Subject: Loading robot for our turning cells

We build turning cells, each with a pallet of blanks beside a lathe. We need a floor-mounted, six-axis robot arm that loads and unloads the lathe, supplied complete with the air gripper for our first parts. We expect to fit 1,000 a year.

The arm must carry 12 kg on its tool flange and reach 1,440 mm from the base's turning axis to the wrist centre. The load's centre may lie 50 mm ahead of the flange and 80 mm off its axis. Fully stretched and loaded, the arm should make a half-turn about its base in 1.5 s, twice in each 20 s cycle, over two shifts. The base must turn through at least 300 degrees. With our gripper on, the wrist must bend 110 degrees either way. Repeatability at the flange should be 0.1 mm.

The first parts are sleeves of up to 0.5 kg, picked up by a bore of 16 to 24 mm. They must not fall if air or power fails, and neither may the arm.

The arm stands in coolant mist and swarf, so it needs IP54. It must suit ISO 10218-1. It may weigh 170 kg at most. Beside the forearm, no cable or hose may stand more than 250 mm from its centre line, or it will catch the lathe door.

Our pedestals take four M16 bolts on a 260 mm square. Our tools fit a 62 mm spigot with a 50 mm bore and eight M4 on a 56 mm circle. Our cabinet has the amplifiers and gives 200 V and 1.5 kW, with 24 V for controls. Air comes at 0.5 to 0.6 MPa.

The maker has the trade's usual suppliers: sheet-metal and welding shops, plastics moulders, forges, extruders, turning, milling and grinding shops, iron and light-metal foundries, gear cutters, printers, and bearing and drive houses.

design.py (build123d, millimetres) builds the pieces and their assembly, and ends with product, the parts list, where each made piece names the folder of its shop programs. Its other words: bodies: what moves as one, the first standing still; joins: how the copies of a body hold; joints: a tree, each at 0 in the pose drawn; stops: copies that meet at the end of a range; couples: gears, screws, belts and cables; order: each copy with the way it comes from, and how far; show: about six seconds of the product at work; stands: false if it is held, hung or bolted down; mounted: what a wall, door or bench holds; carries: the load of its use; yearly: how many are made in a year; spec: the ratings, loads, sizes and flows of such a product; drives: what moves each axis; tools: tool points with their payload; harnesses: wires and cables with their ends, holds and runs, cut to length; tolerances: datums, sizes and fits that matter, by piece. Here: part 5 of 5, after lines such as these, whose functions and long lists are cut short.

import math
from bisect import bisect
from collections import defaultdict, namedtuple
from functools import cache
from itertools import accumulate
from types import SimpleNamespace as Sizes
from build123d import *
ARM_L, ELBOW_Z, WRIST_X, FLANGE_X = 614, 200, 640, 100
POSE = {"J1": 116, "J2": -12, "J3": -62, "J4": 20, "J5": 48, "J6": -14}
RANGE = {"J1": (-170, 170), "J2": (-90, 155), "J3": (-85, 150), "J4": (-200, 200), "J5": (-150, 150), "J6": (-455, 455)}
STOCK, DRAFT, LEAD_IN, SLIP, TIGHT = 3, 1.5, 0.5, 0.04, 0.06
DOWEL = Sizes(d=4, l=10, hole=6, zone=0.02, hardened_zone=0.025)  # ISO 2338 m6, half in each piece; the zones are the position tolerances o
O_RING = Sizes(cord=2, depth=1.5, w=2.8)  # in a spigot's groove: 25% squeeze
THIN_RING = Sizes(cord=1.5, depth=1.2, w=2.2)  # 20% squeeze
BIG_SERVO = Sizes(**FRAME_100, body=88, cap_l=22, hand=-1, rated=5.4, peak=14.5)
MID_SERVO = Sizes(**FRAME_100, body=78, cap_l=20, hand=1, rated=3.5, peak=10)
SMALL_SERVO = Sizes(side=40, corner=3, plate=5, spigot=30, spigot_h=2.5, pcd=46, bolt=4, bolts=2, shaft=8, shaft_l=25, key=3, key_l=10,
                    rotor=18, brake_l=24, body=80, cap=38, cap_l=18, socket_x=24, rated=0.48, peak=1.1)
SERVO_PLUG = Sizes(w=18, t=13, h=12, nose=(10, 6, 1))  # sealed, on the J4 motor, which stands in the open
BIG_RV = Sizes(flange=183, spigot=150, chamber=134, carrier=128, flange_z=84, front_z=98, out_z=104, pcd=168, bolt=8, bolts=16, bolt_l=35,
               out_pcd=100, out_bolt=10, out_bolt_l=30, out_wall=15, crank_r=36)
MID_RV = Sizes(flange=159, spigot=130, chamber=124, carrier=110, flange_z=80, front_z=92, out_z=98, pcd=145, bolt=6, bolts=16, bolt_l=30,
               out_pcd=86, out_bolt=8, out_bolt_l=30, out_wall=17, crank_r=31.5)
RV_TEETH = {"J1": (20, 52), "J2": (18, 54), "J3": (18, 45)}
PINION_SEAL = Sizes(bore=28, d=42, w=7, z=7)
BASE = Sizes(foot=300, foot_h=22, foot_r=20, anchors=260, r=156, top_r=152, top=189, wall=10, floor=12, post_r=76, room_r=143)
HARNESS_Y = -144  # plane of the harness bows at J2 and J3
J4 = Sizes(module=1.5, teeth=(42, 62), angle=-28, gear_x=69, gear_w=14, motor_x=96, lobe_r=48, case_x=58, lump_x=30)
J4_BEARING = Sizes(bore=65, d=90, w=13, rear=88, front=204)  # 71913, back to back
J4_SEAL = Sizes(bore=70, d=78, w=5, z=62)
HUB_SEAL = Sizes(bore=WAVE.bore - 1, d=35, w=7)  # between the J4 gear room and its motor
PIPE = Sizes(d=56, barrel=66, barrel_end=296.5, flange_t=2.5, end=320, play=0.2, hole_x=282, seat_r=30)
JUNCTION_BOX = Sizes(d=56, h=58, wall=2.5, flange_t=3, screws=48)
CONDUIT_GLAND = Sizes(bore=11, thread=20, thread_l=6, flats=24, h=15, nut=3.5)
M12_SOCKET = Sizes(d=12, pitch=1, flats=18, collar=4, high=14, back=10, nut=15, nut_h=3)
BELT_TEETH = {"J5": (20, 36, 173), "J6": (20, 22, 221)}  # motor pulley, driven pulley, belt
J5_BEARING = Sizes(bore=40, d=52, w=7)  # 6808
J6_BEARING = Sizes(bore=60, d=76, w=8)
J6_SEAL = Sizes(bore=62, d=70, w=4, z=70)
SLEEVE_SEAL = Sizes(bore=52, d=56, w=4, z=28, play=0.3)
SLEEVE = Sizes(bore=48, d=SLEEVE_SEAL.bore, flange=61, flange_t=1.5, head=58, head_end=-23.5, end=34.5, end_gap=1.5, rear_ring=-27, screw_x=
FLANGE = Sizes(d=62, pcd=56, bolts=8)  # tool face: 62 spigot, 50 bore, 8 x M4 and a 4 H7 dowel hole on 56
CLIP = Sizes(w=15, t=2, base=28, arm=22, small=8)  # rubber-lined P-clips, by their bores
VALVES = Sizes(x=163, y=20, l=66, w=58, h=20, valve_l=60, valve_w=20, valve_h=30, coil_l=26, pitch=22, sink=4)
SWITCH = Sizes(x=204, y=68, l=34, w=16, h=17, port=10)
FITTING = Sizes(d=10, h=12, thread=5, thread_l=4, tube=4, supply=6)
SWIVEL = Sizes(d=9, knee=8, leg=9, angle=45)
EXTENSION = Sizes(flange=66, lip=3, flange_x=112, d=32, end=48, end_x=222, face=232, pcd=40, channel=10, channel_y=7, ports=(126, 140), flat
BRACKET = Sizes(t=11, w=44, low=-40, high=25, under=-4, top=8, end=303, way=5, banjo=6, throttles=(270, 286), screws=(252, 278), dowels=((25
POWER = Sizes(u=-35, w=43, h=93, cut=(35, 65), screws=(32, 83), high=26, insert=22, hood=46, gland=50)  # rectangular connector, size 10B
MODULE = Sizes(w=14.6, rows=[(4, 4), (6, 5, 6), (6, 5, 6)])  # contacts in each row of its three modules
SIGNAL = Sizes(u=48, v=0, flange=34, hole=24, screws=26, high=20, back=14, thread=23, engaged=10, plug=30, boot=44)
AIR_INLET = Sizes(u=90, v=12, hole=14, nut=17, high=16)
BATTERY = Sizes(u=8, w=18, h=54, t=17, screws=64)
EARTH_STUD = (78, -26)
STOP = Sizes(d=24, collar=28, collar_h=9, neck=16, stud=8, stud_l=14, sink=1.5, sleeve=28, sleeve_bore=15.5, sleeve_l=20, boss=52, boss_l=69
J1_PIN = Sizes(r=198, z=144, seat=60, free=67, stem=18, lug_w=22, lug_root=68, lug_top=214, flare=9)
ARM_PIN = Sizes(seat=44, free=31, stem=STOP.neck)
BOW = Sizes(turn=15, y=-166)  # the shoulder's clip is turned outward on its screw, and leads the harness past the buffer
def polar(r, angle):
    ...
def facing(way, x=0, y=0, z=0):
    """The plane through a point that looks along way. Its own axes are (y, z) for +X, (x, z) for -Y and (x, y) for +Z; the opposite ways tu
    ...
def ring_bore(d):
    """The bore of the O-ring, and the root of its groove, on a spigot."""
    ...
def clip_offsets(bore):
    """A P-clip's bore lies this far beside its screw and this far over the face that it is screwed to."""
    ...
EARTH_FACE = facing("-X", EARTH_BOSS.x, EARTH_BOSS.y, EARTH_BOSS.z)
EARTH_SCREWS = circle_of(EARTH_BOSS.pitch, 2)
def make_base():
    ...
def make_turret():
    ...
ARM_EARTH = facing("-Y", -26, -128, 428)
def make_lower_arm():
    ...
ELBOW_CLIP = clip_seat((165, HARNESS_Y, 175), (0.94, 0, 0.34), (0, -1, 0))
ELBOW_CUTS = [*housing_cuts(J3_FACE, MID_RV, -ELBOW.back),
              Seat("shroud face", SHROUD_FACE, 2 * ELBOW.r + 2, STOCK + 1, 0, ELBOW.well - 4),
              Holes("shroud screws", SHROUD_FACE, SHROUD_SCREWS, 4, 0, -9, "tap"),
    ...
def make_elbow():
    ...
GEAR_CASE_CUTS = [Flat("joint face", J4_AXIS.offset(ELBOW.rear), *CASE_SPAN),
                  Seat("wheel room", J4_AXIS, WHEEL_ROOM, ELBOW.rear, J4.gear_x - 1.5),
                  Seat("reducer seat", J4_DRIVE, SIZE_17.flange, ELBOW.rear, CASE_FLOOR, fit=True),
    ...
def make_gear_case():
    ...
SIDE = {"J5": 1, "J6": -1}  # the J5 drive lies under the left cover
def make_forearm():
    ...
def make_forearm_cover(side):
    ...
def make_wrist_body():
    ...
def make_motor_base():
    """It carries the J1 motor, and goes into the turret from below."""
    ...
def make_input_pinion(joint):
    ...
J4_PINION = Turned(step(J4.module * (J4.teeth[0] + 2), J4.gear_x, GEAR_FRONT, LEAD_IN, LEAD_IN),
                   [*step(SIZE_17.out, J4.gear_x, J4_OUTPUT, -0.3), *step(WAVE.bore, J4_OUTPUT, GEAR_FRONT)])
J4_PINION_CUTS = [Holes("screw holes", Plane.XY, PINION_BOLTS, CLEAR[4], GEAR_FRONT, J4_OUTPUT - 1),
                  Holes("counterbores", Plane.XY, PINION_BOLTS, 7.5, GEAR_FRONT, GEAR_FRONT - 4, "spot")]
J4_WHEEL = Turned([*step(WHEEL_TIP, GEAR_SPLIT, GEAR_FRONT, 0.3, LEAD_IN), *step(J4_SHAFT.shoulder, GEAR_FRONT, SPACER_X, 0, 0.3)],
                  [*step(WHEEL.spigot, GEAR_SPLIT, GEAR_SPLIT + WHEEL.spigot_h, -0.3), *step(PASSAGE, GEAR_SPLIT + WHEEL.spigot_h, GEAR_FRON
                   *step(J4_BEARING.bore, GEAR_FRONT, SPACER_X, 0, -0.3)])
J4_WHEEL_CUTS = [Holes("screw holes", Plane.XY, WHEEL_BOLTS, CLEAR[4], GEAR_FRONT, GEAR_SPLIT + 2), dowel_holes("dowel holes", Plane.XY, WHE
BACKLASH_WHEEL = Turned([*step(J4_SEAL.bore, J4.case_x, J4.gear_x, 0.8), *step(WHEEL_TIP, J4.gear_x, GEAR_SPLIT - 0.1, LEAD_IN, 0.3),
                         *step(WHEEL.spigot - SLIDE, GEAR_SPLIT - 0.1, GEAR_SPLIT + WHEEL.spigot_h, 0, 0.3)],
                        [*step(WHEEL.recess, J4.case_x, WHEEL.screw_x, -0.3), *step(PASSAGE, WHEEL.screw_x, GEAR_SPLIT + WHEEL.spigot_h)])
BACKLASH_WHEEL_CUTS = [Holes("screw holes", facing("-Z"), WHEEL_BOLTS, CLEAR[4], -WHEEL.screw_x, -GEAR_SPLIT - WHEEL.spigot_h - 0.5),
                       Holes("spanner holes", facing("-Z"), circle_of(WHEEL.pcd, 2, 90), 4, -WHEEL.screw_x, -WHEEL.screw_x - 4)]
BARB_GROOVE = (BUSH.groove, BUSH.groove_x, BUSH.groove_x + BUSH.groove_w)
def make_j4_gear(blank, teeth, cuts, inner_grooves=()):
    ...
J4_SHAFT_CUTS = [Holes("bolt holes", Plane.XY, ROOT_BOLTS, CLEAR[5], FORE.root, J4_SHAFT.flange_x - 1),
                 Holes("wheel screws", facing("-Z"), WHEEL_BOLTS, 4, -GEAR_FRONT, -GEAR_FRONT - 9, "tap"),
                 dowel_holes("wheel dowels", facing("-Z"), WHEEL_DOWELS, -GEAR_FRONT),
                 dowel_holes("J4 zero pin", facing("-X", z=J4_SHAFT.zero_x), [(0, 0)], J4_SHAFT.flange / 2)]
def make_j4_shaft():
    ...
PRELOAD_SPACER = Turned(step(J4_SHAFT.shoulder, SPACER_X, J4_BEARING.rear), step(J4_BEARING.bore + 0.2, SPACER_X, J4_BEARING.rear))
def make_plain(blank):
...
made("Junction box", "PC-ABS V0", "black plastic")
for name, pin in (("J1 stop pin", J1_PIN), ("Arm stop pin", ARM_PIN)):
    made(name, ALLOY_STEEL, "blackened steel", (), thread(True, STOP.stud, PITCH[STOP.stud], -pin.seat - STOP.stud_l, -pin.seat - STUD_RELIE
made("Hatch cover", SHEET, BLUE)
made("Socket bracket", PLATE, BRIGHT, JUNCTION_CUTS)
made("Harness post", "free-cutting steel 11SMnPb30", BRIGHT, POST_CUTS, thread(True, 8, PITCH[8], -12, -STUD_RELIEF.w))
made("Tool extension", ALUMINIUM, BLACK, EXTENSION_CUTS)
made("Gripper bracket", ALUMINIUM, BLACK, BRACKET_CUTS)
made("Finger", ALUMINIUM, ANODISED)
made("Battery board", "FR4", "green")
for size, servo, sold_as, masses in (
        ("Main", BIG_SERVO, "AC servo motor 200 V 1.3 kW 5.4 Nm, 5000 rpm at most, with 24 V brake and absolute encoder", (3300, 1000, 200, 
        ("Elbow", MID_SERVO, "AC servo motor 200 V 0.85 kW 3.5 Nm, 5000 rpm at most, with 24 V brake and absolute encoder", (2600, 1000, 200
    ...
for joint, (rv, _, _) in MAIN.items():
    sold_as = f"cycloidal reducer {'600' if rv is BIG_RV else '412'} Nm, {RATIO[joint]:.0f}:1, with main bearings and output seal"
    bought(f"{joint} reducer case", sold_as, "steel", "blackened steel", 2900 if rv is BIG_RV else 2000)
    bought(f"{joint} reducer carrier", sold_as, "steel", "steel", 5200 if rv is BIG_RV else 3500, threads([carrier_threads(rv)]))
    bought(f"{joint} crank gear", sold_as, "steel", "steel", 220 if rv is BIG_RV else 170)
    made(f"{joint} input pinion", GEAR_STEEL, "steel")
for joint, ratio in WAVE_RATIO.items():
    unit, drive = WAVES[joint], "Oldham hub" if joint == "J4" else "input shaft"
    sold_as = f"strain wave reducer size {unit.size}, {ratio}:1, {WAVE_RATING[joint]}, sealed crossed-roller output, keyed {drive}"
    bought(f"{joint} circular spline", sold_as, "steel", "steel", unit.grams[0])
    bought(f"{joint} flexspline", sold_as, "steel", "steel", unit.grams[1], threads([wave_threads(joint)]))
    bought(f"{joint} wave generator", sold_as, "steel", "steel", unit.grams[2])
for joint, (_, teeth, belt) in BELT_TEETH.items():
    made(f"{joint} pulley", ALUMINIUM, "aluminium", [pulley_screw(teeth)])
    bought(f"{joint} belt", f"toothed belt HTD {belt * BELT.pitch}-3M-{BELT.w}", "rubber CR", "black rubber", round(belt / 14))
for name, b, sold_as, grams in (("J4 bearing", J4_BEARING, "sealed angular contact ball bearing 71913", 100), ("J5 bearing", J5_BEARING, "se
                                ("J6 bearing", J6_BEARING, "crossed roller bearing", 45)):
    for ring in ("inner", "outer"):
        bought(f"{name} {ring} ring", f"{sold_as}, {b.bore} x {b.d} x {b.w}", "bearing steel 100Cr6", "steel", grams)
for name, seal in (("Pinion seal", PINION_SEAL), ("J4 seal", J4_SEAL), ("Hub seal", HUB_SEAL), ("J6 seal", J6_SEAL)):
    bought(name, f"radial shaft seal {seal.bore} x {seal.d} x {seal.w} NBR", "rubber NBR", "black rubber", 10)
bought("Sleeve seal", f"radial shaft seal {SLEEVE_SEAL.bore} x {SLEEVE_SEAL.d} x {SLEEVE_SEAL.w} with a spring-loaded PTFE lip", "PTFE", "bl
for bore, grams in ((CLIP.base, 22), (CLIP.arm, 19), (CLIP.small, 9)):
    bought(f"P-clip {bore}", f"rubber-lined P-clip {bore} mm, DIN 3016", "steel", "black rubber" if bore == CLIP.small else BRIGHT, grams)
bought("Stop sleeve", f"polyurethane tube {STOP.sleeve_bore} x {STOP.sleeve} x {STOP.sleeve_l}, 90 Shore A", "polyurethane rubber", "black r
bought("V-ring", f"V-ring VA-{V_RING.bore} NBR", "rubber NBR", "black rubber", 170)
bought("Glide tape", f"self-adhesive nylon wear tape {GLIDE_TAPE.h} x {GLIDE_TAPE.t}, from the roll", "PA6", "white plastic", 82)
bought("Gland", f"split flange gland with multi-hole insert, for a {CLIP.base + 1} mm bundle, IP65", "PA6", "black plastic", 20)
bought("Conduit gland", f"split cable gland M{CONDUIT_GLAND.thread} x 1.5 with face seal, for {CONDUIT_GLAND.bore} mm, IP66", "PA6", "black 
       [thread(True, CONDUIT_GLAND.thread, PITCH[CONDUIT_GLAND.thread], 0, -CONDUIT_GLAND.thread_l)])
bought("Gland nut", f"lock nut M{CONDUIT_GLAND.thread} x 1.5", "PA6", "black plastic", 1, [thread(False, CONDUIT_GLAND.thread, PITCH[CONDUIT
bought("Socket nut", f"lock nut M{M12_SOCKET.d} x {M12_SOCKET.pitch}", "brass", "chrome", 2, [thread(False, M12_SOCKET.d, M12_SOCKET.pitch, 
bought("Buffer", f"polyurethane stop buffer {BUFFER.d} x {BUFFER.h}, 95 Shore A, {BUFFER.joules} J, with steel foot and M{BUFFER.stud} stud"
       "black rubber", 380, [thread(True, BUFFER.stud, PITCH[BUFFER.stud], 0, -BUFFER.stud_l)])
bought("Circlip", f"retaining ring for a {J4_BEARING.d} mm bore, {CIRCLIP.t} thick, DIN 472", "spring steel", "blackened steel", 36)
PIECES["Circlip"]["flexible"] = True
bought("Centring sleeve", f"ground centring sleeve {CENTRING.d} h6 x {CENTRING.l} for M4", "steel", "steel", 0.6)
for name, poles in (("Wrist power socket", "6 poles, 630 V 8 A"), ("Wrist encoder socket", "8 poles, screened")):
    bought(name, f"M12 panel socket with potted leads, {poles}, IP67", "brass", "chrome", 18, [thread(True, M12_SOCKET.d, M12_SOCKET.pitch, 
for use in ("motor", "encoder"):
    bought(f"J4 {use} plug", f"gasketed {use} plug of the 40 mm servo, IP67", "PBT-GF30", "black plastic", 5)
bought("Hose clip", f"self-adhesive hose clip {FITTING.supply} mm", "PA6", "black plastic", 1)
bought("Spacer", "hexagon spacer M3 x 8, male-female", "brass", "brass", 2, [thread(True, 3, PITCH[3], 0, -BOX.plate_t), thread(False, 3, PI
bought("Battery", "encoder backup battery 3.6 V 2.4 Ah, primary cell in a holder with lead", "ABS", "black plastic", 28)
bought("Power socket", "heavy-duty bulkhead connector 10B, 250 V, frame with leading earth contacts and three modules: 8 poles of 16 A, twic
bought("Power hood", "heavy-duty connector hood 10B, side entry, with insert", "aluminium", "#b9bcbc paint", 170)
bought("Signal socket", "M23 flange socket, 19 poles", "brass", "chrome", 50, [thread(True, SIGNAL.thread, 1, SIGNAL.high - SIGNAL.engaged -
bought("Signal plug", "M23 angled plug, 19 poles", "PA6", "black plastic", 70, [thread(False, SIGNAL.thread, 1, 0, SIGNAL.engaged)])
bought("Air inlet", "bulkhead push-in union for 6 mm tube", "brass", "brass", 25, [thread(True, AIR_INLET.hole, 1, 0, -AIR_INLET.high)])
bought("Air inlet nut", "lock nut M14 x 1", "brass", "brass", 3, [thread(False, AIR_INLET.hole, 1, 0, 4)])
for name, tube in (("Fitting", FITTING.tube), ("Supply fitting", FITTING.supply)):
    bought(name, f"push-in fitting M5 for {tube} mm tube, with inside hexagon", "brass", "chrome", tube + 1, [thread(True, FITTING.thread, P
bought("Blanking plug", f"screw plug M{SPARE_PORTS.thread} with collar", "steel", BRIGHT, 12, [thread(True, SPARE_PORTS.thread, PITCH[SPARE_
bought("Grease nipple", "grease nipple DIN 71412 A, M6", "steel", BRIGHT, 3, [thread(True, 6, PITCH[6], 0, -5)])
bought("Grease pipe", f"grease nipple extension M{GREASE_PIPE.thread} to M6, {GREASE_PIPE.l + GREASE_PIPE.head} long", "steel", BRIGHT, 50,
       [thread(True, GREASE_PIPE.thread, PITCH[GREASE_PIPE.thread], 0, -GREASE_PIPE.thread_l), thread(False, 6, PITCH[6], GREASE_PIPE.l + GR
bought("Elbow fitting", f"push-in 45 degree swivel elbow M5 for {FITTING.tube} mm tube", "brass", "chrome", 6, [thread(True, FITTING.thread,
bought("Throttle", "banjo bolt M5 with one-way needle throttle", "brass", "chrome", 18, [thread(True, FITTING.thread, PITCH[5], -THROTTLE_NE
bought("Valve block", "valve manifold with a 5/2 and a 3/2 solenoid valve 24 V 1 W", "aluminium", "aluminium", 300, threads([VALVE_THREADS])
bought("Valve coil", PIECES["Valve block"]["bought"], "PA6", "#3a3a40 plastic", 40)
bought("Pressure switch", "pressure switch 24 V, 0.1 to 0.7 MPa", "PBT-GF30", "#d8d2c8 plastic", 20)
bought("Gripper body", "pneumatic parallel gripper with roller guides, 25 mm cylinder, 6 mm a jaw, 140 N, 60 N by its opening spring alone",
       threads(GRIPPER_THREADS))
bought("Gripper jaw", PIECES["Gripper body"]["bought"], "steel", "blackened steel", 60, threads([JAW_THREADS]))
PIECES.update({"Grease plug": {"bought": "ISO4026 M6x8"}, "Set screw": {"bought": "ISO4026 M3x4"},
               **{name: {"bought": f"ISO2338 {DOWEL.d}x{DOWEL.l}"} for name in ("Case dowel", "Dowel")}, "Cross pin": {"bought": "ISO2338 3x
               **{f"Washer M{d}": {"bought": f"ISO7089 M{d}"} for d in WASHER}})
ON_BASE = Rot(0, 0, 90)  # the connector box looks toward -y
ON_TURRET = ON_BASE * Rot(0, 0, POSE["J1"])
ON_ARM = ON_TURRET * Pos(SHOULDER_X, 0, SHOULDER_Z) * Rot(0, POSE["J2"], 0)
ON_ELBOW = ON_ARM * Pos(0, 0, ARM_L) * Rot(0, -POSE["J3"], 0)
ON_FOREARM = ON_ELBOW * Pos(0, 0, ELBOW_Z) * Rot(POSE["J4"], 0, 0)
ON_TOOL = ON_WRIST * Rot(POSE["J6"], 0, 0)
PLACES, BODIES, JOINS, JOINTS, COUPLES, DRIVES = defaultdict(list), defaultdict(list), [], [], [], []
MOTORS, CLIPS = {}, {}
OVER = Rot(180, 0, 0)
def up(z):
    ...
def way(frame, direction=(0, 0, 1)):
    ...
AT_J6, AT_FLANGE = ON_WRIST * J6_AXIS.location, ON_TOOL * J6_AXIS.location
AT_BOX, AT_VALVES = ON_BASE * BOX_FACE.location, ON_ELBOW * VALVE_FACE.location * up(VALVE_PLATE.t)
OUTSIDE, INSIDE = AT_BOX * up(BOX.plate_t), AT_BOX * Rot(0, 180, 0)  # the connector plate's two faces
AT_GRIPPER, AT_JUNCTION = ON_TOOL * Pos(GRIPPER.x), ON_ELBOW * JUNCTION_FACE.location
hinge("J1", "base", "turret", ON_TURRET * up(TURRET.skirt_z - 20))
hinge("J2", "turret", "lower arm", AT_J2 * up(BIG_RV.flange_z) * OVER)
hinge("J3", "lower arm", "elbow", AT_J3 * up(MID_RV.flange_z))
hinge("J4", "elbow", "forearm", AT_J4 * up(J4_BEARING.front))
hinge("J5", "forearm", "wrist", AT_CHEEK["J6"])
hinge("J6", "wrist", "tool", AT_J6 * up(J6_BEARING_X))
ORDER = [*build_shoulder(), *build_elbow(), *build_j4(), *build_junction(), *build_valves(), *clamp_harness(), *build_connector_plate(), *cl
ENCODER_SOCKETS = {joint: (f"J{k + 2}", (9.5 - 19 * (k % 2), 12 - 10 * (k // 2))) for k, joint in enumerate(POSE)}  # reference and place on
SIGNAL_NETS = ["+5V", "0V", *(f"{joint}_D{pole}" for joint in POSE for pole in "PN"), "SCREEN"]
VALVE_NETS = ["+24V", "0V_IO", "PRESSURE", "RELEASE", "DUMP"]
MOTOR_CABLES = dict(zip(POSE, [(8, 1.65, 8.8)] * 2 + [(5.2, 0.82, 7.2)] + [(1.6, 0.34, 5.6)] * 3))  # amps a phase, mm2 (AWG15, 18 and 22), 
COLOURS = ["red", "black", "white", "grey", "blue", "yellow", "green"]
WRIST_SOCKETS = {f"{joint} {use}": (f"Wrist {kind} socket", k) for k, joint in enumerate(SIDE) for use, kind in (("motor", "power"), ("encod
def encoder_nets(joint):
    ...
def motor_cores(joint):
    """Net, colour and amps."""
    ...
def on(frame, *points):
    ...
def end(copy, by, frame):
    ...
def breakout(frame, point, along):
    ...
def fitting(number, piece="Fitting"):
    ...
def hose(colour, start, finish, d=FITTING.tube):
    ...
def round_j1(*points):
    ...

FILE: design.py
def earth_lug(copy, face, toward):
    """A ring lug under a screw on a face; its wire leaves at an angle on that face."""
    return {"on": copy, "by": "ring M5", "at": face.position, "out": way(face, (*polar(1, toward), 0)), "row": way(face)}


def wrist_socket(name, by, side):
    piece, k = WRIST_SOCKETS[name]
    return end(f"{piece}-{k + 1}", by, PLACES[piece][k] * side)


def arm_harness():
    """From the connector plate to the J1 to J4 motors, the wrist's sockets and the valves"""
    contacts = [(28 / count * (k - (count - 1) / 2), MODULE.w * (m - 1.5 + (row + 0.5) / len(rows)))
                for m, rows in enumerate(MODULE.rows) for row, count in enumerate(rows) for k in range(count)]
    pins = {**{str(k + 1): at for k, at in enumerate(contacts)}, "PE1": (-6, -28), "PE2": (6, 28)}
    mains, low = (map(str, range(first, len(contacts) + 1)) for first in (1, len(contacts) - sum(MODULE.rows[-1]) + 1))
    lugs = [ON_BASE * EARTH_FACE.location * Pos(u, v) for u, v in EARTH_SCREWS]
    ends = {"power": {**end("Power socket-1", "spring", OUTSIDE * Pos(POWER.u, 0, -POWER.insert) * OVER), "amps": 10,
                      "pins": {pin: on(OUTSIDE, (POWER.u + u, v, -POWER.insert))[0] for pin, (u, v) in pins.items()}},
            "air": end("Air inlet-1", "fitting", OUTSIDE * Pos(AIR_INLET.u, AIR_INLET.v, -AIR_INLET.high) * OVER), "supply": fitting(1, "Supply fitting"),
            "plate earth": earth_lug("Screw M5x6-1", INSIDE * Pos(-EARTH_STUD[0], EARTH_STUD[1]), 0), "base earth": earth_lug("Screw M5x8-2", lugs[1], -90),
            "bond": earth_lug("Screw M5x8-1", lugs[0], 0), "arm earth": earth_lug("Screw M5x8-3", ON_ARM * ARM_EARTH.location, -90),
            "valves": end("Valve block-1", "M8 5", AT_VALVES * facing("-Y", VALVES.x, VALVES.y - VALVES.w / 2, VALVES.h / 2).location)}
    cables = [hose("blue", "air", "supply", FITTING.supply),
              {"kind": "5x0.14 robot cable", "d": 4.4, "from": "power", "to": "valves",
               "cores": [[net, str(len(contacts) - k), str(k + 1), COLOURS[k], 0.1] for k, net in enumerate(VALVE_NETS)]}]
    for joint in POSE:
        plugs = ("M17 7", "M12 8") if joint in MAIN else ("M12 power 6", "M12 8" if joint in SIDE else "M8 8")
        for name, plug, (copy, mouth) in zip((f"{joint} motor", f"{joint} encoder"), plugs, MOTORS[joint]):
            ends[name] = wrist_socket(name, plug, up(M12_SOCKET.high)) if joint in SIDE else end(copy, plug, mouth)
            if joint == "J4":
                ends[name].update(drawn=f"{name} plug-1", at=(mouth * up(SERVO_PLUG.h)).position)
        ends[f"{joint} board"] = {"board": "Battery board-1", "ref": ENCODER_SOCKETS[joint][0], "keyed": "numbered sleeve"}
        _, mm2, d = MOTOR_CABLES[joint]
        cables += [{"kind": f"4x{mm2} + 2x0.34 robot cable", "d": d, "from": "power", "to": f"{joint} motor",
                    "cores": [[net, next(low if "BRAKE" in net else mains), str(k + 1), colour, amps] for k, (net, colour, amps) in enumerate(motor_cores(joint))]},
                   {"kind": "6x0.14 screened twisted pair robot cable", "d": 5, "from": f"{joint} board", "to": f"{joint} encoder",
                    "cores": [[net, str(k + 1), str(k + 1), COLOURS[k], 0.1] for k, net in enumerate(encoder_nets(joint))]}]
    holds = {**{name: {**CLIPS[name], "after": CLIPS[name]["by"]} for name in ("base", "turret", "shoulder", "arm low", "arm top", "elbow")}, "arch": CLIPS["arch"], "plate": CLIPS["plate"],
             "box": breakout(ON_BASE, (-105, 72, 70), (1, 0.5, -0.55)), "guard": breakout(ON_TURRET, (16, 114, 332), (0.8, -0.3, 0.5)),
             "post": breakout(ON_ELBOW * ELBOW_CLIP.location, (26, *clip_offsets(CLIP.arm)), (1, 0, 0)), "web": breakout(ON_ELBOW, (158, -32, 112), (-0.2, 1, 0))}
    runs = [["power", 165, "box"], ["power", 150, *on(ON_BASE, (-212, 0, 92), (-232, -40, 88)), "plate earth"],
            ["power", 125, *on(ON_BASE, (-205, 0, 118), (-208, -45, 118)), "base earth"], ["bond", 165, *on(ON_BASE, (-195, 15, 84), (-150, 50, 84)), "box"],
            ["air", 255, *on(ON_BASE, (-190, -60, 115), (-175, 10, 95)), "box"], *([f"{joint} board", 160, "box"] for joint in POSE),
            ["box", 134, "base"],
            {"via": ["base", 840, *on(ON_BASE, *round_j1((65, 31), (40, 31), (15, 31), (-15, 56), (-27, 117), (-15, 178), *((a, 203) for a in range(15, 160, 27)))), "turret"],
             "cover": "spiral"},
            # The J1 and J2 cables are braided together as far as the guard's open side, which keeps them off the edge of its roof.
            {"via": ["turret", 93, *on(ON_TURRET, (-14, 122, 299)), "guard"], "cover": "braid"},
            ["guard", 108, "J1 motor"], ["guard", 96, "J1 encoder"], ["guard", 129, "J2 motor"], ["guard", 139, "J2 encoder"],
            {"via": ["turret", 362, *on(ON_TURRET, *round_j1((110, 278), (140, 280), (170, 282), (205, 294)), (-106, -116, 298)), "shoulder"], "cover": "braid"},
            # Over J2 and J3 the jacketed cables lie loose, with no cover or tie, so that each bends about its own axis.
            ["shoulder", 464, *on(ON_TURRET, (30, BOW.y, 302), (100, BOW.y, 335), (148, (BOW.y + HARNESS_Y) / 2, 400), (140, HARNESS_Y, 500)), "arm low"],
            {"via": ["arm low", 252, "arm top"], "cover": "braid"},
            ["arm top", 436, *on(ON_ARM, (8, HARNESS_Y, ARM_L - 37), (48, HARNESS_Y, ARM_L + 13), (111, HARNESS_Y, ARM_L + 25)), "elbow", 26, "post"],
            ["arm low", 252, "arm earth"],
            {"via": ["post", 255, *on(ON_ELBOW, (228, -142, 172), (225, -132, 128), (178, -100, 112)), "web"], "cover": "braid"},
            ["web", 95, "J4 motor"], ["web", 105, "J4 encoder"],
            ["web", 290, *on(ON_ELBOW, (124, 22, 92), (116, 45, 55), (104, 52, -10), (75, 62, -55)), "J3 motor"],
            ["web", 290, *on(ON_ELBOW, (116, 22, 94), (107, 45, 55), (98, 60, 5), (72, 82, -34)), "J3 encoder"],
            ["post", 165, *on(ON_ELBOW, (200, -132, 202), (178, -98, 250)), "valves"],
            ["post", 180, *on(ON_ELBOW, (208, -130, 205), (195, -95, 235), (170, -55, 255)), "plate", 145, *on(ON_ELBOW, (85, -58, 248), (58, -52, 226)), "arch"],
            ["arch", 300, *on(ON_ELBOW, (32, 18, 312), (46, 24, 365), (83, 28, 388), (135, 31, 385)), "supply"],
            *(["post", 185, *on(ON_ELBOW, (235, -152, 192), (280, -128, 200)), plug] for plug in WRIST_SOCKETS)]
    return {"name": "Arm", "after": "Pressure switch-1", "ends": ends, "holds": holds, "runs": runs, "cables": cables,
            "wires": [["PE", start, f"{finish} earth.1", "2.5 mm2 PTFE flex green-yellow"] for start, finish in (("power.PE1", "base"), ("power.PE2", "plate"), ("bond.1", "arm"))]}


def wrist_harness():
    """Fine wires lie loose and greased in a smooth, soft conduit, so that the 240 mm along the J4 axis bear its twist"""
    ends, wires, cables = {}, [], []
    for joint in SIDE:
        power, data, nets = f"{joint} motor", f"{joint} encoder", encoder_nets(joint)
        for name, plug, (copy, mouth) in zip((power, data), ("Micro-Fit 2x3", "JST GH 7"), MOTORS[joint]):
            ends[f"{name} socket"] = {**wrist_socket(name, "lead", up(-M12_SOCKET.back) * OVER), "pitch": 1.2, "fitted_in_place": True}
            ends[name] = end(copy, plug, mouth)
        wires += [[net, f"{power} socket.{k + 1}", f"{power}.{k + 1}", f"AWG{20 if net == 'PE' else 24} PTFE 600 V {colour}", amps]
                  for k, (net, colour, amps) in enumerate(motor_cores(joint))]
        wires += [[nets[k], f"{data} socket.{k + 1}", f"{data}.{k + 1}", f"AWG26 PTFE {COLOURS[k]}", 0.1] for k in range(4)]
        cables += [{"kind": "2x0.05 screened twisted pair PTFE robot cable", "d": 2, "from": f"{data} socket", "to": data,
                    "cores": [[nets[k], str(k + 1), str(k + 1), COLOURS[k], 0.05] for k in range(4, 7)]}]
    runs = [*([f"{name} socket", 38, "box"] for name in WRIST_SOCKETS), ["box", 23.5, "junction"],
            {"via": ["junction", 435, *on(ON_ELBOW, (45, -92, 196), (14, -52, 190), (45, -8, 193), (150, -6, 193)),
                     *on(ON_FOREARM, (240, -14, 0), (PIPE.hole_x - 8, 2, 0)), "pipe"], "cover": "conduit 8"},
            {"via": ["pipe", 85, *on(ON_FOREARM, (PIPE.hole_x + 8, 58, 0), (315, 63, 4)), "forearm"], "cover": "braid"},
            *(["forearm", length, *on(ON_FOREARM, (378, 63, 17), point), plug] for plug, length, point in (
                ("J6 encoder", 135, (398, 55, 45)), ("J6 motor", 142, (396, 45, 50)), ("J5 motor", 132, (384, 45, 44)), ("J5 encoder", 152, (378, 45, 41))))]
    holds = {"box": breakout(AT_JUNCTION * JUNCTION_BACK.location, (0, 0, JUNCTION_BOX.h - 19), (0, 0, 1)), **{name: CLIPS[name] for name in ("junction", "pipe", "forearm")}}
    return {"name": "Wrist", "after": "Pressure switch-1", "ends": ends, "holds": holds, "runs": runs, "wires": wires, "cables": cables}


def short_lead(name, start, finish, length, points, **words):
    return {"name": name, "ends": {"a": start, "b": finish}, "runs": [["a", length, *points, "b"]], **words}


def gripper_tubes():
    """Through the hollow J4 shaft, then outside in a loop beside the wrist."""
    loop = [(494, 55, -36), (565, 100, -40), (624, 150, -27), (652, 185, 4), (657, 200, 50), (647, 185, 95), (634, 140, 126), (636, 80, 137)]
    tool = [end(f"Elbow fitting-{k + 1}", "fitting", frame * SWIVEL_LEG * up(SWIVEL.leg)) for k, frame in enumerate(PLACES["Elbow fitting"])]
    return {"name": "Gripper tubes", "ends": {"open": fitting(1), "close": fitting(2), "tool open": tool[0], "tool close": tool[1]},
            "holds": {"arch": breakout(ON_ELBOW, (120, 12, 378), (-1, 0, 0.15)), "tubes": CLIPS["tubes"]},
            "runs": [["open", 81, "arch"], ["close", 68, "arch"],
                     ["arch", 645, *on(ON_ELBOW, (83, 14, 380), (48, 14, 359), (29, 14, 308), (26, 10, 246), (56, 6, 210), (150, 6, 208)),
                      *on(ON_FOREARM, (260, -4, -8), (343, 15, -18)), "tubes"],
                     ["tubes", 644, *on(ON_FOREARM, *loop), "tool open"], ["tubes", 648, *on(ON_FOREARM * Pos(4, 6, 0), *loop), "tool close"]],
            "cables": [hose("yellow", "open", "tool open"), hose("yellow", "close", "tool close")]}


HARNESSES = [
    arm_harness(), wrist_harness(), gripper_tubes(),
    short_lead("Signal lead", {**end("Signal socket-1", "solder", OUTSIDE * Pos(SIGNAL.u, SIGNAL.v, -SIGNAL.back) * OVER), "pitch": 1.2},
               {"board": "Battery board-1", "ref": "J1"}, 185, on(ON_BASE, (-205, -25, 140), (-200, 50, 150)), after="Battery-1",
               cables=[{"kind": "14x0.14 screened twisted pair cable", "d": 6.6, "from": "a", "to": "b",
                        "cores": [[net, str(k + 1), str(k + 1), colour, 0.6 if k < 2 else 0.05]
                                  for k, (net, colour) in enumerate(zip(SIGNAL_NETS, COLOURS[:2] + COLOURS[4:6] * 6 + COLOURS[6:]))]}]),
    short_lead("Battery lead", end("Battery-1", "lead", INSIDE * Pos(-BATTERY.u, 5 - BATTERY.h / 2, BATTERY.t)), {"board": "Battery board-1", "ref": "J8"},
               115, on(ON_BASE, (-215, 35, 78)), after="Battery-1", wires=[["CELL", "a.1", "b.1", "AWG26 red", 0.01], ["0V", "a.2", "b.2", "AWG26 black", 0.01]]),
    short_lead("Switch lead", end("Pressure switch-1", "lead", AT_VALVES * facing("+X", SWITCH.x + SWITCH.l / 2, SWITCH.y, SWITCH.h / 2).location),
               end("Valve block-1", "JST PH 3", AT_VALVES * facing("+X", VALVES.x + VALVES.l / 2, VALVES.y + 10, VALVES.h / 2).location), 70, [],
               wires=[[net, f"a.{k + 1}", f"b.{k + 1}", f"AWG26 {COLOURS[k]}", 0.05] for k, net in enumerate(VALVE_NETS[:3])]),
    short_lead("Switch tube", fitting(3), end("Pressure switch-1", "fitting", AT_VALVES * facing("-X", SWITCH.x - SWITCH.l / 2 - SWITCH.port, SWITCH.y, SWITCH.h / 2).location),
               185, on(AT_VALVES, (122, 45, 88), (104, 62, 55), (130, 68, 14)), cables=[hose("yellow", "a", "b")]),
]


def copies(piece, shape):
    return [frame * shape for frame in PLACES[piece]]


if __name__ == "__main__":
    assembly = Compound(children=[
        *copies("Base", make_base()),  # Base
        *copies("Turret", make_turret()),  # Turret
        *copies("Lower arm", make_lower_arm()),  # Lower arm
        *copies("Elbow housing", make_elbow()),  # Elbow housing
        *copies("Gear case", make_gear_case()),  # Gear case
        *copies("Forearm", make_forearm()),  # Forearm
        *copies("Left forearm cover", make_forearm_cover(1)),  # Left forearm cover
        *copies("Right forearm cover", make_forearm_cover(-1)),  # Right forearm cover
        *copies("Wrist body", make_wrist_body()),  # Wrist body
        *copies("Wrist sleeve", make_wrist_sleeve()),  # Wrist sleeve
        *copies("Guide pipe", make_guide_pipe()),  # Guide pipe
        *copies("Wrist cap", make_wrist_cap()),  # Wrist cap
        *copies("Motor base", make_motor_base()),  # Motor base
        *copies("J4 pinion", make_j4_gear(J4_PINION, J4.teeth[0], J4_PINION_CUTS)),  # J4 pinion
        *copies("J4 wheel", make_j4_gear(J4_WHEEL, J4.teeth[1], J4_WHEEL_CUTS)),  # J4 wheel
        *copies("J4 backlash wheel", make_j4_gear(BACKLASH_WHEEL, J4.teeth[1], BACKLASH_WHEEL_CUTS, [BARB_GROOVE])),  # J4 backlash wheel
        *copies("J4 shaft", make_j4_shaft()),  # J4 shaft
        *copies("Preload spacer", make_plain(PRELOAD_SPACER)),  # Preload spacer
        *copies("Cable bush", make_cable_bush()),  # Cable bush
        *copies("Bevel shim", make_plate(BEVEL_SHIM)),  # Bevel shim
        *copies("Bevel pinion", make_bevel_pinion()),  # Bevel pinion
        *copies("Bevel ring", make_bevel_ring()),  # Bevel ring
        *copies("Tool flange", make_tool_flange()),  # Tool flange
        *copies("Motor pulley", make_pulley(BELT_TEETH["J5"][0])),  # Motor pulley
        *copies("Motor plate", make_plate(MOTOR_PLATE_BLANK)),  # Motor plate
        *copies("Connector plate", make_plate(CONNECTOR_PLATE)),  # Connector plate
        *copies("Cable guard", make_cable_guard()),  # Cable guard
        *copies("Shoulder hub cover", make_plate(hub_cover_blank(BIG_RV))),  # Shoulder hub cover
        *copies("Elbow hub cover", make_plate(hub_cover_blank(MID_RV))),  # Elbow hub cover
        *copies("Valve plate", make_plate(VALVE_PLATE_BLANK)),  # Valve plate
        *copies("Cable hood", make_cable_hood()),  # Cable hood
        *copies("Motor shroud", make_motor_shroud()),  # Motor shroud
        *copies("J1 stop pin", make_stop_pin(J1_PIN)),  # J1 stop pin
        *copies("Arm stop pin", make_stop_pin(ARM_PIN)),  # Arm stop pin
        *copies("Hatch cover", make_plate(HATCH_COVER)),  # Hatch cover
        *copies("Socket bracket", make_socket_bracket()),  # Socket bracket
        *copies("Junction box", make_junction_box()),  # Junction box
        *copies("Harness post", make_harness_post()),  # Harness post
        *copies("Tool extension", make_tool_extension()),  # Tool extension
        *copies("Gripper bracket", make_gripper_bracket()),  # Gripper bracket
        *copies("Finger", make_finger()),  # Finger
        *copies("Battery board", make_battery_board()),  # Battery board
        *copies("J1 input pinion", make_input_pinion("J1")),  # J1 input pinion

        *copies("J2 input pinion", make_input_pinion("J2")),  # J2 input pinion
        *copies("J3 input pinion", make_input_pinion("J3")),  # J3 input pinion
        *copies("J5 pulley", make_pulley(BELT_TEETH["J5"][1])),  # J5 pulley
        *copies("J6 pulley", make_pulley(BELT_TEETH["J6"][1])),  # J6 pulley
        *copies("Main motor stator", make_servo_stator(BIG_SERVO)),  # Main motor stator
        *copies("Main motor brake", make_servo_brake(BIG_SERVO)),  # Main motor brake
        *copies("Main motor encoder", make_servo_encoder(BIG_SERVO)),  # Main motor encoder
        *copies("Main motor rotor", make_servo_rotor(BIG_SERVO)),  # Main motor rotor
        *copies("Elbow motor stator", make_servo_stator(MID_SERVO)),  # Elbow motor stator
        *copies("Elbow motor brake", make_servo_brake(MID_SERVO)),  # Elbow motor brake
        *copies("Elbow motor encoder", make_servo_encoder(MID_SERVO)),  # Elbow motor encoder
        *copies("Elbow motor rotor", make_servo_rotor(MID_SERVO)),  # Elbow motor rotor
        *copies("Wrist motor stator", make_servo_stator(SMALL_SERVO)),  # Wrist motor stator
        *copies("Wrist motor brake", make_servo_brake(SMALL_SERVO)),  # Wrist motor brake
        *copies("Wrist motor encoder", make_servo_encoder(SMALL_SERVO)),  # Wrist motor encoder
        *copies("Wrist motor rotor", make_servo_rotor(SMALL_SERVO)),  # Wrist motor rotor
        *copies("J1 reducer case", make_reducer_case(BIG_RV)),  # J1 reducer case
        *copies("J1 reducer carrier", make_reducer_carrier(BIG_RV)),  # J1 reducer carrier
        *copies("J1 crank gear", make_crankshaft(BIG_RV, RV_TEETH["J1"][1])),  # J1 crank gear
        *copies("J2 reducer case", make_reducer_case(BIG_RV)),  # J2 reducer case
        *copies("J2 reducer carrier", make_reducer_carrier(BIG_RV)),  # J2 reducer carrier
        *copies("J2 crank gear", make_crankshaft(BIG_RV, RV_TEETH["J2"][1])),  # J2 crank gear
        *copies("J3 reducer case", make_reducer_case(MID_RV)),  # J3 reducer case
        *copies("J3 reducer carrier", make_reducer_carrier(MID_RV)),  # J3 reducer carrier
        *copies("J3 crank gear", make_crankshaft(MID_RV, RV_TEETH["J3"][1])),  # J3 crank gear
        *copies("J4 circular spline", make_wave_case("J4")),  # J4 circular spline
        *copies("J4 flexspline", make_flexspline("J4")),  # J4 flexspline
        *copies("J4 wave generator", make_wave_generator("J4")),  # J4 wave generator
        *copies("J5 circular spline", make_wave_case("J5")),  # J5 circular spline
        *copies("J5 flexspline", make_flexspline("J5")),  # J5 flexspline
        *copies("J5 wave generator", make_wave_generator("J5")),  # J5 wave generator
        *copies("J6 circular spline", make_wave_case("J6")),  # J6 circular spline
        *copies("J6 flexspline", make_flexspline("J6")),  # J6 flexspline
        *copies("J6 wave generator", make_wave_generator("J6")),  # J6 wave generator
        *copies("J5 belt", make_belt("J5")),  # J5 belt
        *copies("J6 belt", make_belt("J6")),  # J6 belt
        *copies("J4 bearing inner ring", make_bearing_ring(J4_BEARING, outer=False)),  # J4 bearing inner ring
        *copies("J4 bearing outer ring", make_bearing_ring(J4_BEARING, outer=True)),  # J4 bearing outer ring
        *copies("J5 bearing inner ring", make_bearing_ring(J5_BEARING, outer=False)),  # J5 bearing inner ring
        *copies("J5 bearing outer ring", make_bearing_ring(J5_BEARING, outer=True)),  # J5 bearing outer ring
        *copies("J6 bearing inner ring", make_bearing_ring(J6_BEARING, outer=False)),  # J6 bearing inner ring
        *copies("J6 bearing outer ring", make_bearing_ring(J6_BEARING, outer=True)),  # J6 bearing outer ring
        *copies("Pinion seal", make_lip_seal(PINION_SEAL)),  # Pinion seal
        *copies("J4 seal", make_lip_seal(J4_SEAL)),  # J4 seal
        *copies("Hub seal", make_lip_seal(HUB_SEAL)),  # Hub seal
        *copies("J6 seal", make_lip_seal(J6_SEAL)),  # J6 seal
        *copies("Sleeve seal", make_lip_seal(SLEEVE_SEAL, TIGHT)),  # Sleeve seal
        *copies("P-clip 28", make_p_clip(CLIP.base, 6)),  # P-clip 28
        *copies("P-clip 22", make_p_clip(CLIP.arm, 6)),  # P-clip 22
        *copies("P-clip 8", make_p_clip(CLIP.small, 4)),  # P-clip 8
        *copies("Stop sleeve", make_plain(STOP_SLEEVE)),  # Stop sleeve
        *copies("V-ring", make_v_ring()),  # V-ring
        *copies("Glide tape", make_glide_tape()),  # Glide tape
        *copies("Gland", make_gland()),  # Gland
        *copies("Conduit gland", make_conduit_gland()),  # Conduit gland
        *copies("Gland nut", make_lock_nut(CONDUIT_GLAND.thread, CONDUIT_GLAND.flats, CONDUIT_GLAND.nut)),  # Gland nut
        *copies("Socket nut", make_lock_nut(M12_SOCKET.d, M12_SOCKET.nut, M12_SOCKET.nut_h)),  # Socket nut
        *copies("Buffer", make_buffer()),  # Buffer
        *copies("Circlip", make_circlip()),  # Circlip
        *copies("Centring sleeve", make_plain(CENTRING_SLEEVE)),  # Centring sleeve
        *copies("Grease pipe", make_grease_pipe()),  # Grease pipe
        *copies("Wrist power socket", make_m12_socket()),  # Wrist power socket
        *copies("Wrist encoder socket", make_m12_socket()),  # Wrist encoder socket
        *copies("J4 motor plug", make_servo_plug()),  # J4 motor plug
        *copies("J4 encoder plug", make_servo_plug()),  # J4 encoder plug
        *copies("Hose clip", make_hose_clip()),  # Hose clip
        *copies("Spacer", make_spacer()),  # Spacer
        *copies("Battery", make_battery()),  # Battery
        *copies("Power socket", make_power_socket()),  # Power socket
        *copies("Power hood", make_power_hood()),  # Power hood
        *copies("Signal socket", make_signal_socket()),  # Signal socket
        *copies("Signal plug", make_signal_plug()),  # Signal plug
        *copies("Air inlet", make_air_inlet()),  # Air inlet
        *copies("Blanking plug", make_blanking_plug()),  # Blanking plug
        *copies("Air inlet nut", make_lock_nut(AIR_INLET.hole, AIR_INLET.nut, 4)),  # Air inlet nut
        *copies("Fitting", make_fitting(FITTING.tube)),  # Fitting
        *copies("Supply fitting", make_fitting(FITTING.supply)),  # Supply fitting
        *copies("Elbow fitting", make_elbow_fitting()),  # Elbow fitting
        *copies("Throttle", make_throttle()),  # Throttle
        *copies("Valve block", make_valve_block()),  # Valve block
        *copies("Valve coil", make_valve_coil()),  # Valve coil
        *copies("Pressure switch", make_pressure_switch()),  # Pressure switch
        *copies("Gripper body", make_gripper_body()),  # Gripper body
        *copies("Gripper jaw", make_gripper_jaw()),  # Gripper jaw
        *copies("Grease nipple", make_grease_nipple()),  # Grease nipple
        *copies("Grease plug", make_set_screw(6, 8)),  # Grease plug
        *copies("Set screw", make_set_screw(3, 4)),  # Set screw
        *copies("Case dowel", make_dowel(DOWEL.d, DOWEL.l)),  # Case dowel
        *copies("Dowel", make_dowel(DOWEL.d, DOWEL.l)),  # Dowel
        *copies("Cross pin", make_dowel(3, 6)),  # Cross pin
        *copies("Washer M4", make_washer(4)),  # Washer M4
        *copies("Washer M8", make_washer(8)),  # Washer M8
        *copies("Washer M10", make_washer(10)),  # Washer M10
        *copies("O-ring 127", make_o_ring(ring_bore(MID_RV.spigot), O_RING.cord)),  # O-ring 127
        *copies("O-ring 147", make_o_ring(ring_bore(BIG_RV.spigot), O_RING.cord)),  # O-ring 147
        *copies("O-ring 55", make_o_ring(ring_bore(SLEEVE.head), O_RING.cord)),  # O-ring 55
        *copies("O-ring 10", make_o_ring(EXTENSION.channel, THIN_RING.cord)),  # O-ring 10
        *copies("O-ring 6", make_o_ring(BRACKET.banjo, THIN_RING.cord)),  # O-ring 6
        *copies("Button screw M4x8", make_screw(4, 8, button=True)),  # Button screw M4x8
        *copies("Button screw M4x10", make_screw(4, 10, button=True)),  # Button screw M4x10
        *copies("Button screw M4x20", make_screw(4, 20, button=True)),  # Button screw M4x20
        *copies("Button screw M5x12", make_screw(5, 12, button=True)),  # Button screw M5x12
        *copies("Screw M3x6", make_screw(3, 6)),  # Screw M3x6
        *copies("Screw M3x10", make_screw(3, 10)),  # Screw M3x10
        *copies("Screw M3x20", make_screw(3, 20)),  # Screw M3x20
        *copies("Screw M4x8", make_screw(4, 8)),  # Screw M4x8
        *copies("Screw M4x10", make_screw(4, 10)),  # Screw M4x10
        *copies("Screw M4x12", make_screw(4, 12)),  # Screw M4x12
        *copies("Screw M4x16", make_screw(4, 16)),  # Screw M4x16
        *copies("Screw M4x20", make_screw(4, 20)),  # Screw M4x20
        *copies("Screw M5x6", make_screw(5, 6)),  # Screw M5x6
        *copies("Screw M5x8", make_screw(5, 8)),  # Screw M5x8
        *copies("Screw M5x16", make_screw(5, 16)),  # Screw M5x16
        *copies("Screw M5x20", make_screw(5, 20)),  # Screw M5x20
        *copies("Screw M5x35", make_screw(5, 35)),  # Screw M5x35
        *copies("Screw M6x10", make_screw(6, 10)),  # Screw M6x10
        *copies("Screw M6x30", make_screw(6, 30)),  # Screw M6x30
        *copies("Screw M8x25", make_screw(8, 25)),  # Screw M8x25
        *copies("Screw M8x30", make_screw(8, 30)),  # Screw M8x30
        *copies("Screw M8x35", make_screw(8, 35)),  # Screw M8x35
        *copies("Screw M10x30", make_screw(10, 30)),  # Screw M10x30
    ])


def dowel_places(features, zone=DOWEL.zone):
    """Both holes of a dowel pair are reamed in one set-up and gauged to their places."""
    pairs = [f for f in features if f.name.endswith(("dowels", "dowel holes"))]
    return {"features": [{"at": f.on.from_local_coords((u, v, (f.top + f.floor) / 2)), "d": f.d, "position": zone} for f in pairs for u, v in f.at]}


product = {
    "name": "Six-axis machine tending robot arm, 12 kg, 1440 mm",
    "yearly": 1000,
    "pieces": PIECES,
    "bodies": dict(BODIES),
    "joins": JOINS,
    "joints": JOINTS,
    "couples": COUPLES,
    "drives": DRIVES,
    # J4 to J6 end at the controller's limits; it also keeps the forearm off the base, and the long tool off the forearm at both ends of J5.
    "stops": [{"joint": joint, "at": end + math.copysign(STOP.over, end) - POSE[joint], "between": [link, stop]}
              for joint, link, *stops in (("J1", "Turret-1", "Stop sleeve-1", "Stop sleeve-1"), ("J2", "Lower arm-1", "Buffer-1", "Stop sleeve-2"),
                                          ("J3", "Lower arm-1", "Stop sleeve-3", "Stop sleeve-4")) for end, stop in zip(RANGE[joint], stops)],
    "tools": [{"on": "Tool flange-1", "at": (AT_FLANGE * up(FLANGE_X)).position, "payload_kg": 12}],
    "carries": [{"on": ["Tool flange-1"], "newtons": 120}],
    "tolerances": {"Elbow housing": dowel_places(ELBOW_CUTS), "Gear case": dowel_places(GEAR_CASE_CUTS), "J4 shaft": dowel_places(J4_SHAFT_CUTS),
                   "J4 wheel": dowel_places(J4_WHEEL_CUTS, DOWEL.hardened_zone), "Tool extension": dowel_places(EXTENSION_CUTS), "Gripper bracket": dowel_places(BRACKET_CUTS)},
    "harnesses": HARNESSES,
    "order": ORDER,
    "show": [{"move": {"J2": 4, "J3": -3, "J5": 6}, "seconds": 0.7},
             {"move": {"front jaw": 3.2, "rear jaw": 3.2}, "seconds": 0.3},
             {"move": {"J2": 0, "J3": 22, "J4": 10, "J5": -18}, "seconds": 0.8},
             {"move": {"J1": -175, "J2": 32, "J3": 50, "J4": -20, "J5": -16, "J6": 104}, "seconds": 1.8},
             {"move": {"J1": -180, "J2": 46, "J3": 70, "J5": -22}, "seconds": 0.7},
             {"move": {"front jaw": 0, "rear jaw": 0}, "seconds": 0.3},
             {"move": dict.fromkeys(POSE, 0), "seconds": 1.8}],
    "stands": False,
    "mounted": ["Base-1"],
    # 150 kg of arm and about 2 kg of valves and tool
    "spec": {"grams": 152000, "ip": 54, "mates": [["Base-1", f"holes {BASE.anchors}"], ["Tool flange-1", f"PCD {FLANGE.pcd}"]],
             "volts": 200, "watts": 1500,
             "loads": [{"joint": "J1", "newton_metres": DRIVES[0]["peak"]}, {"on": "Cable guard-1", "newtons": 200, "way": [0, 0, -1]}],
             "flows": [{"of": "air", "bar": 6, "bore": 2.5, "in": (frame * SWIVEL_LEG * up(SWIVEL.leg - 1)).position,
                        "out": (ON_TOOL * Pos(x, y, BRACKET.under - 7)).position} for frame, (x, y) in zip(PLACES["Elbow fitting"], THROTTLES)]},
}
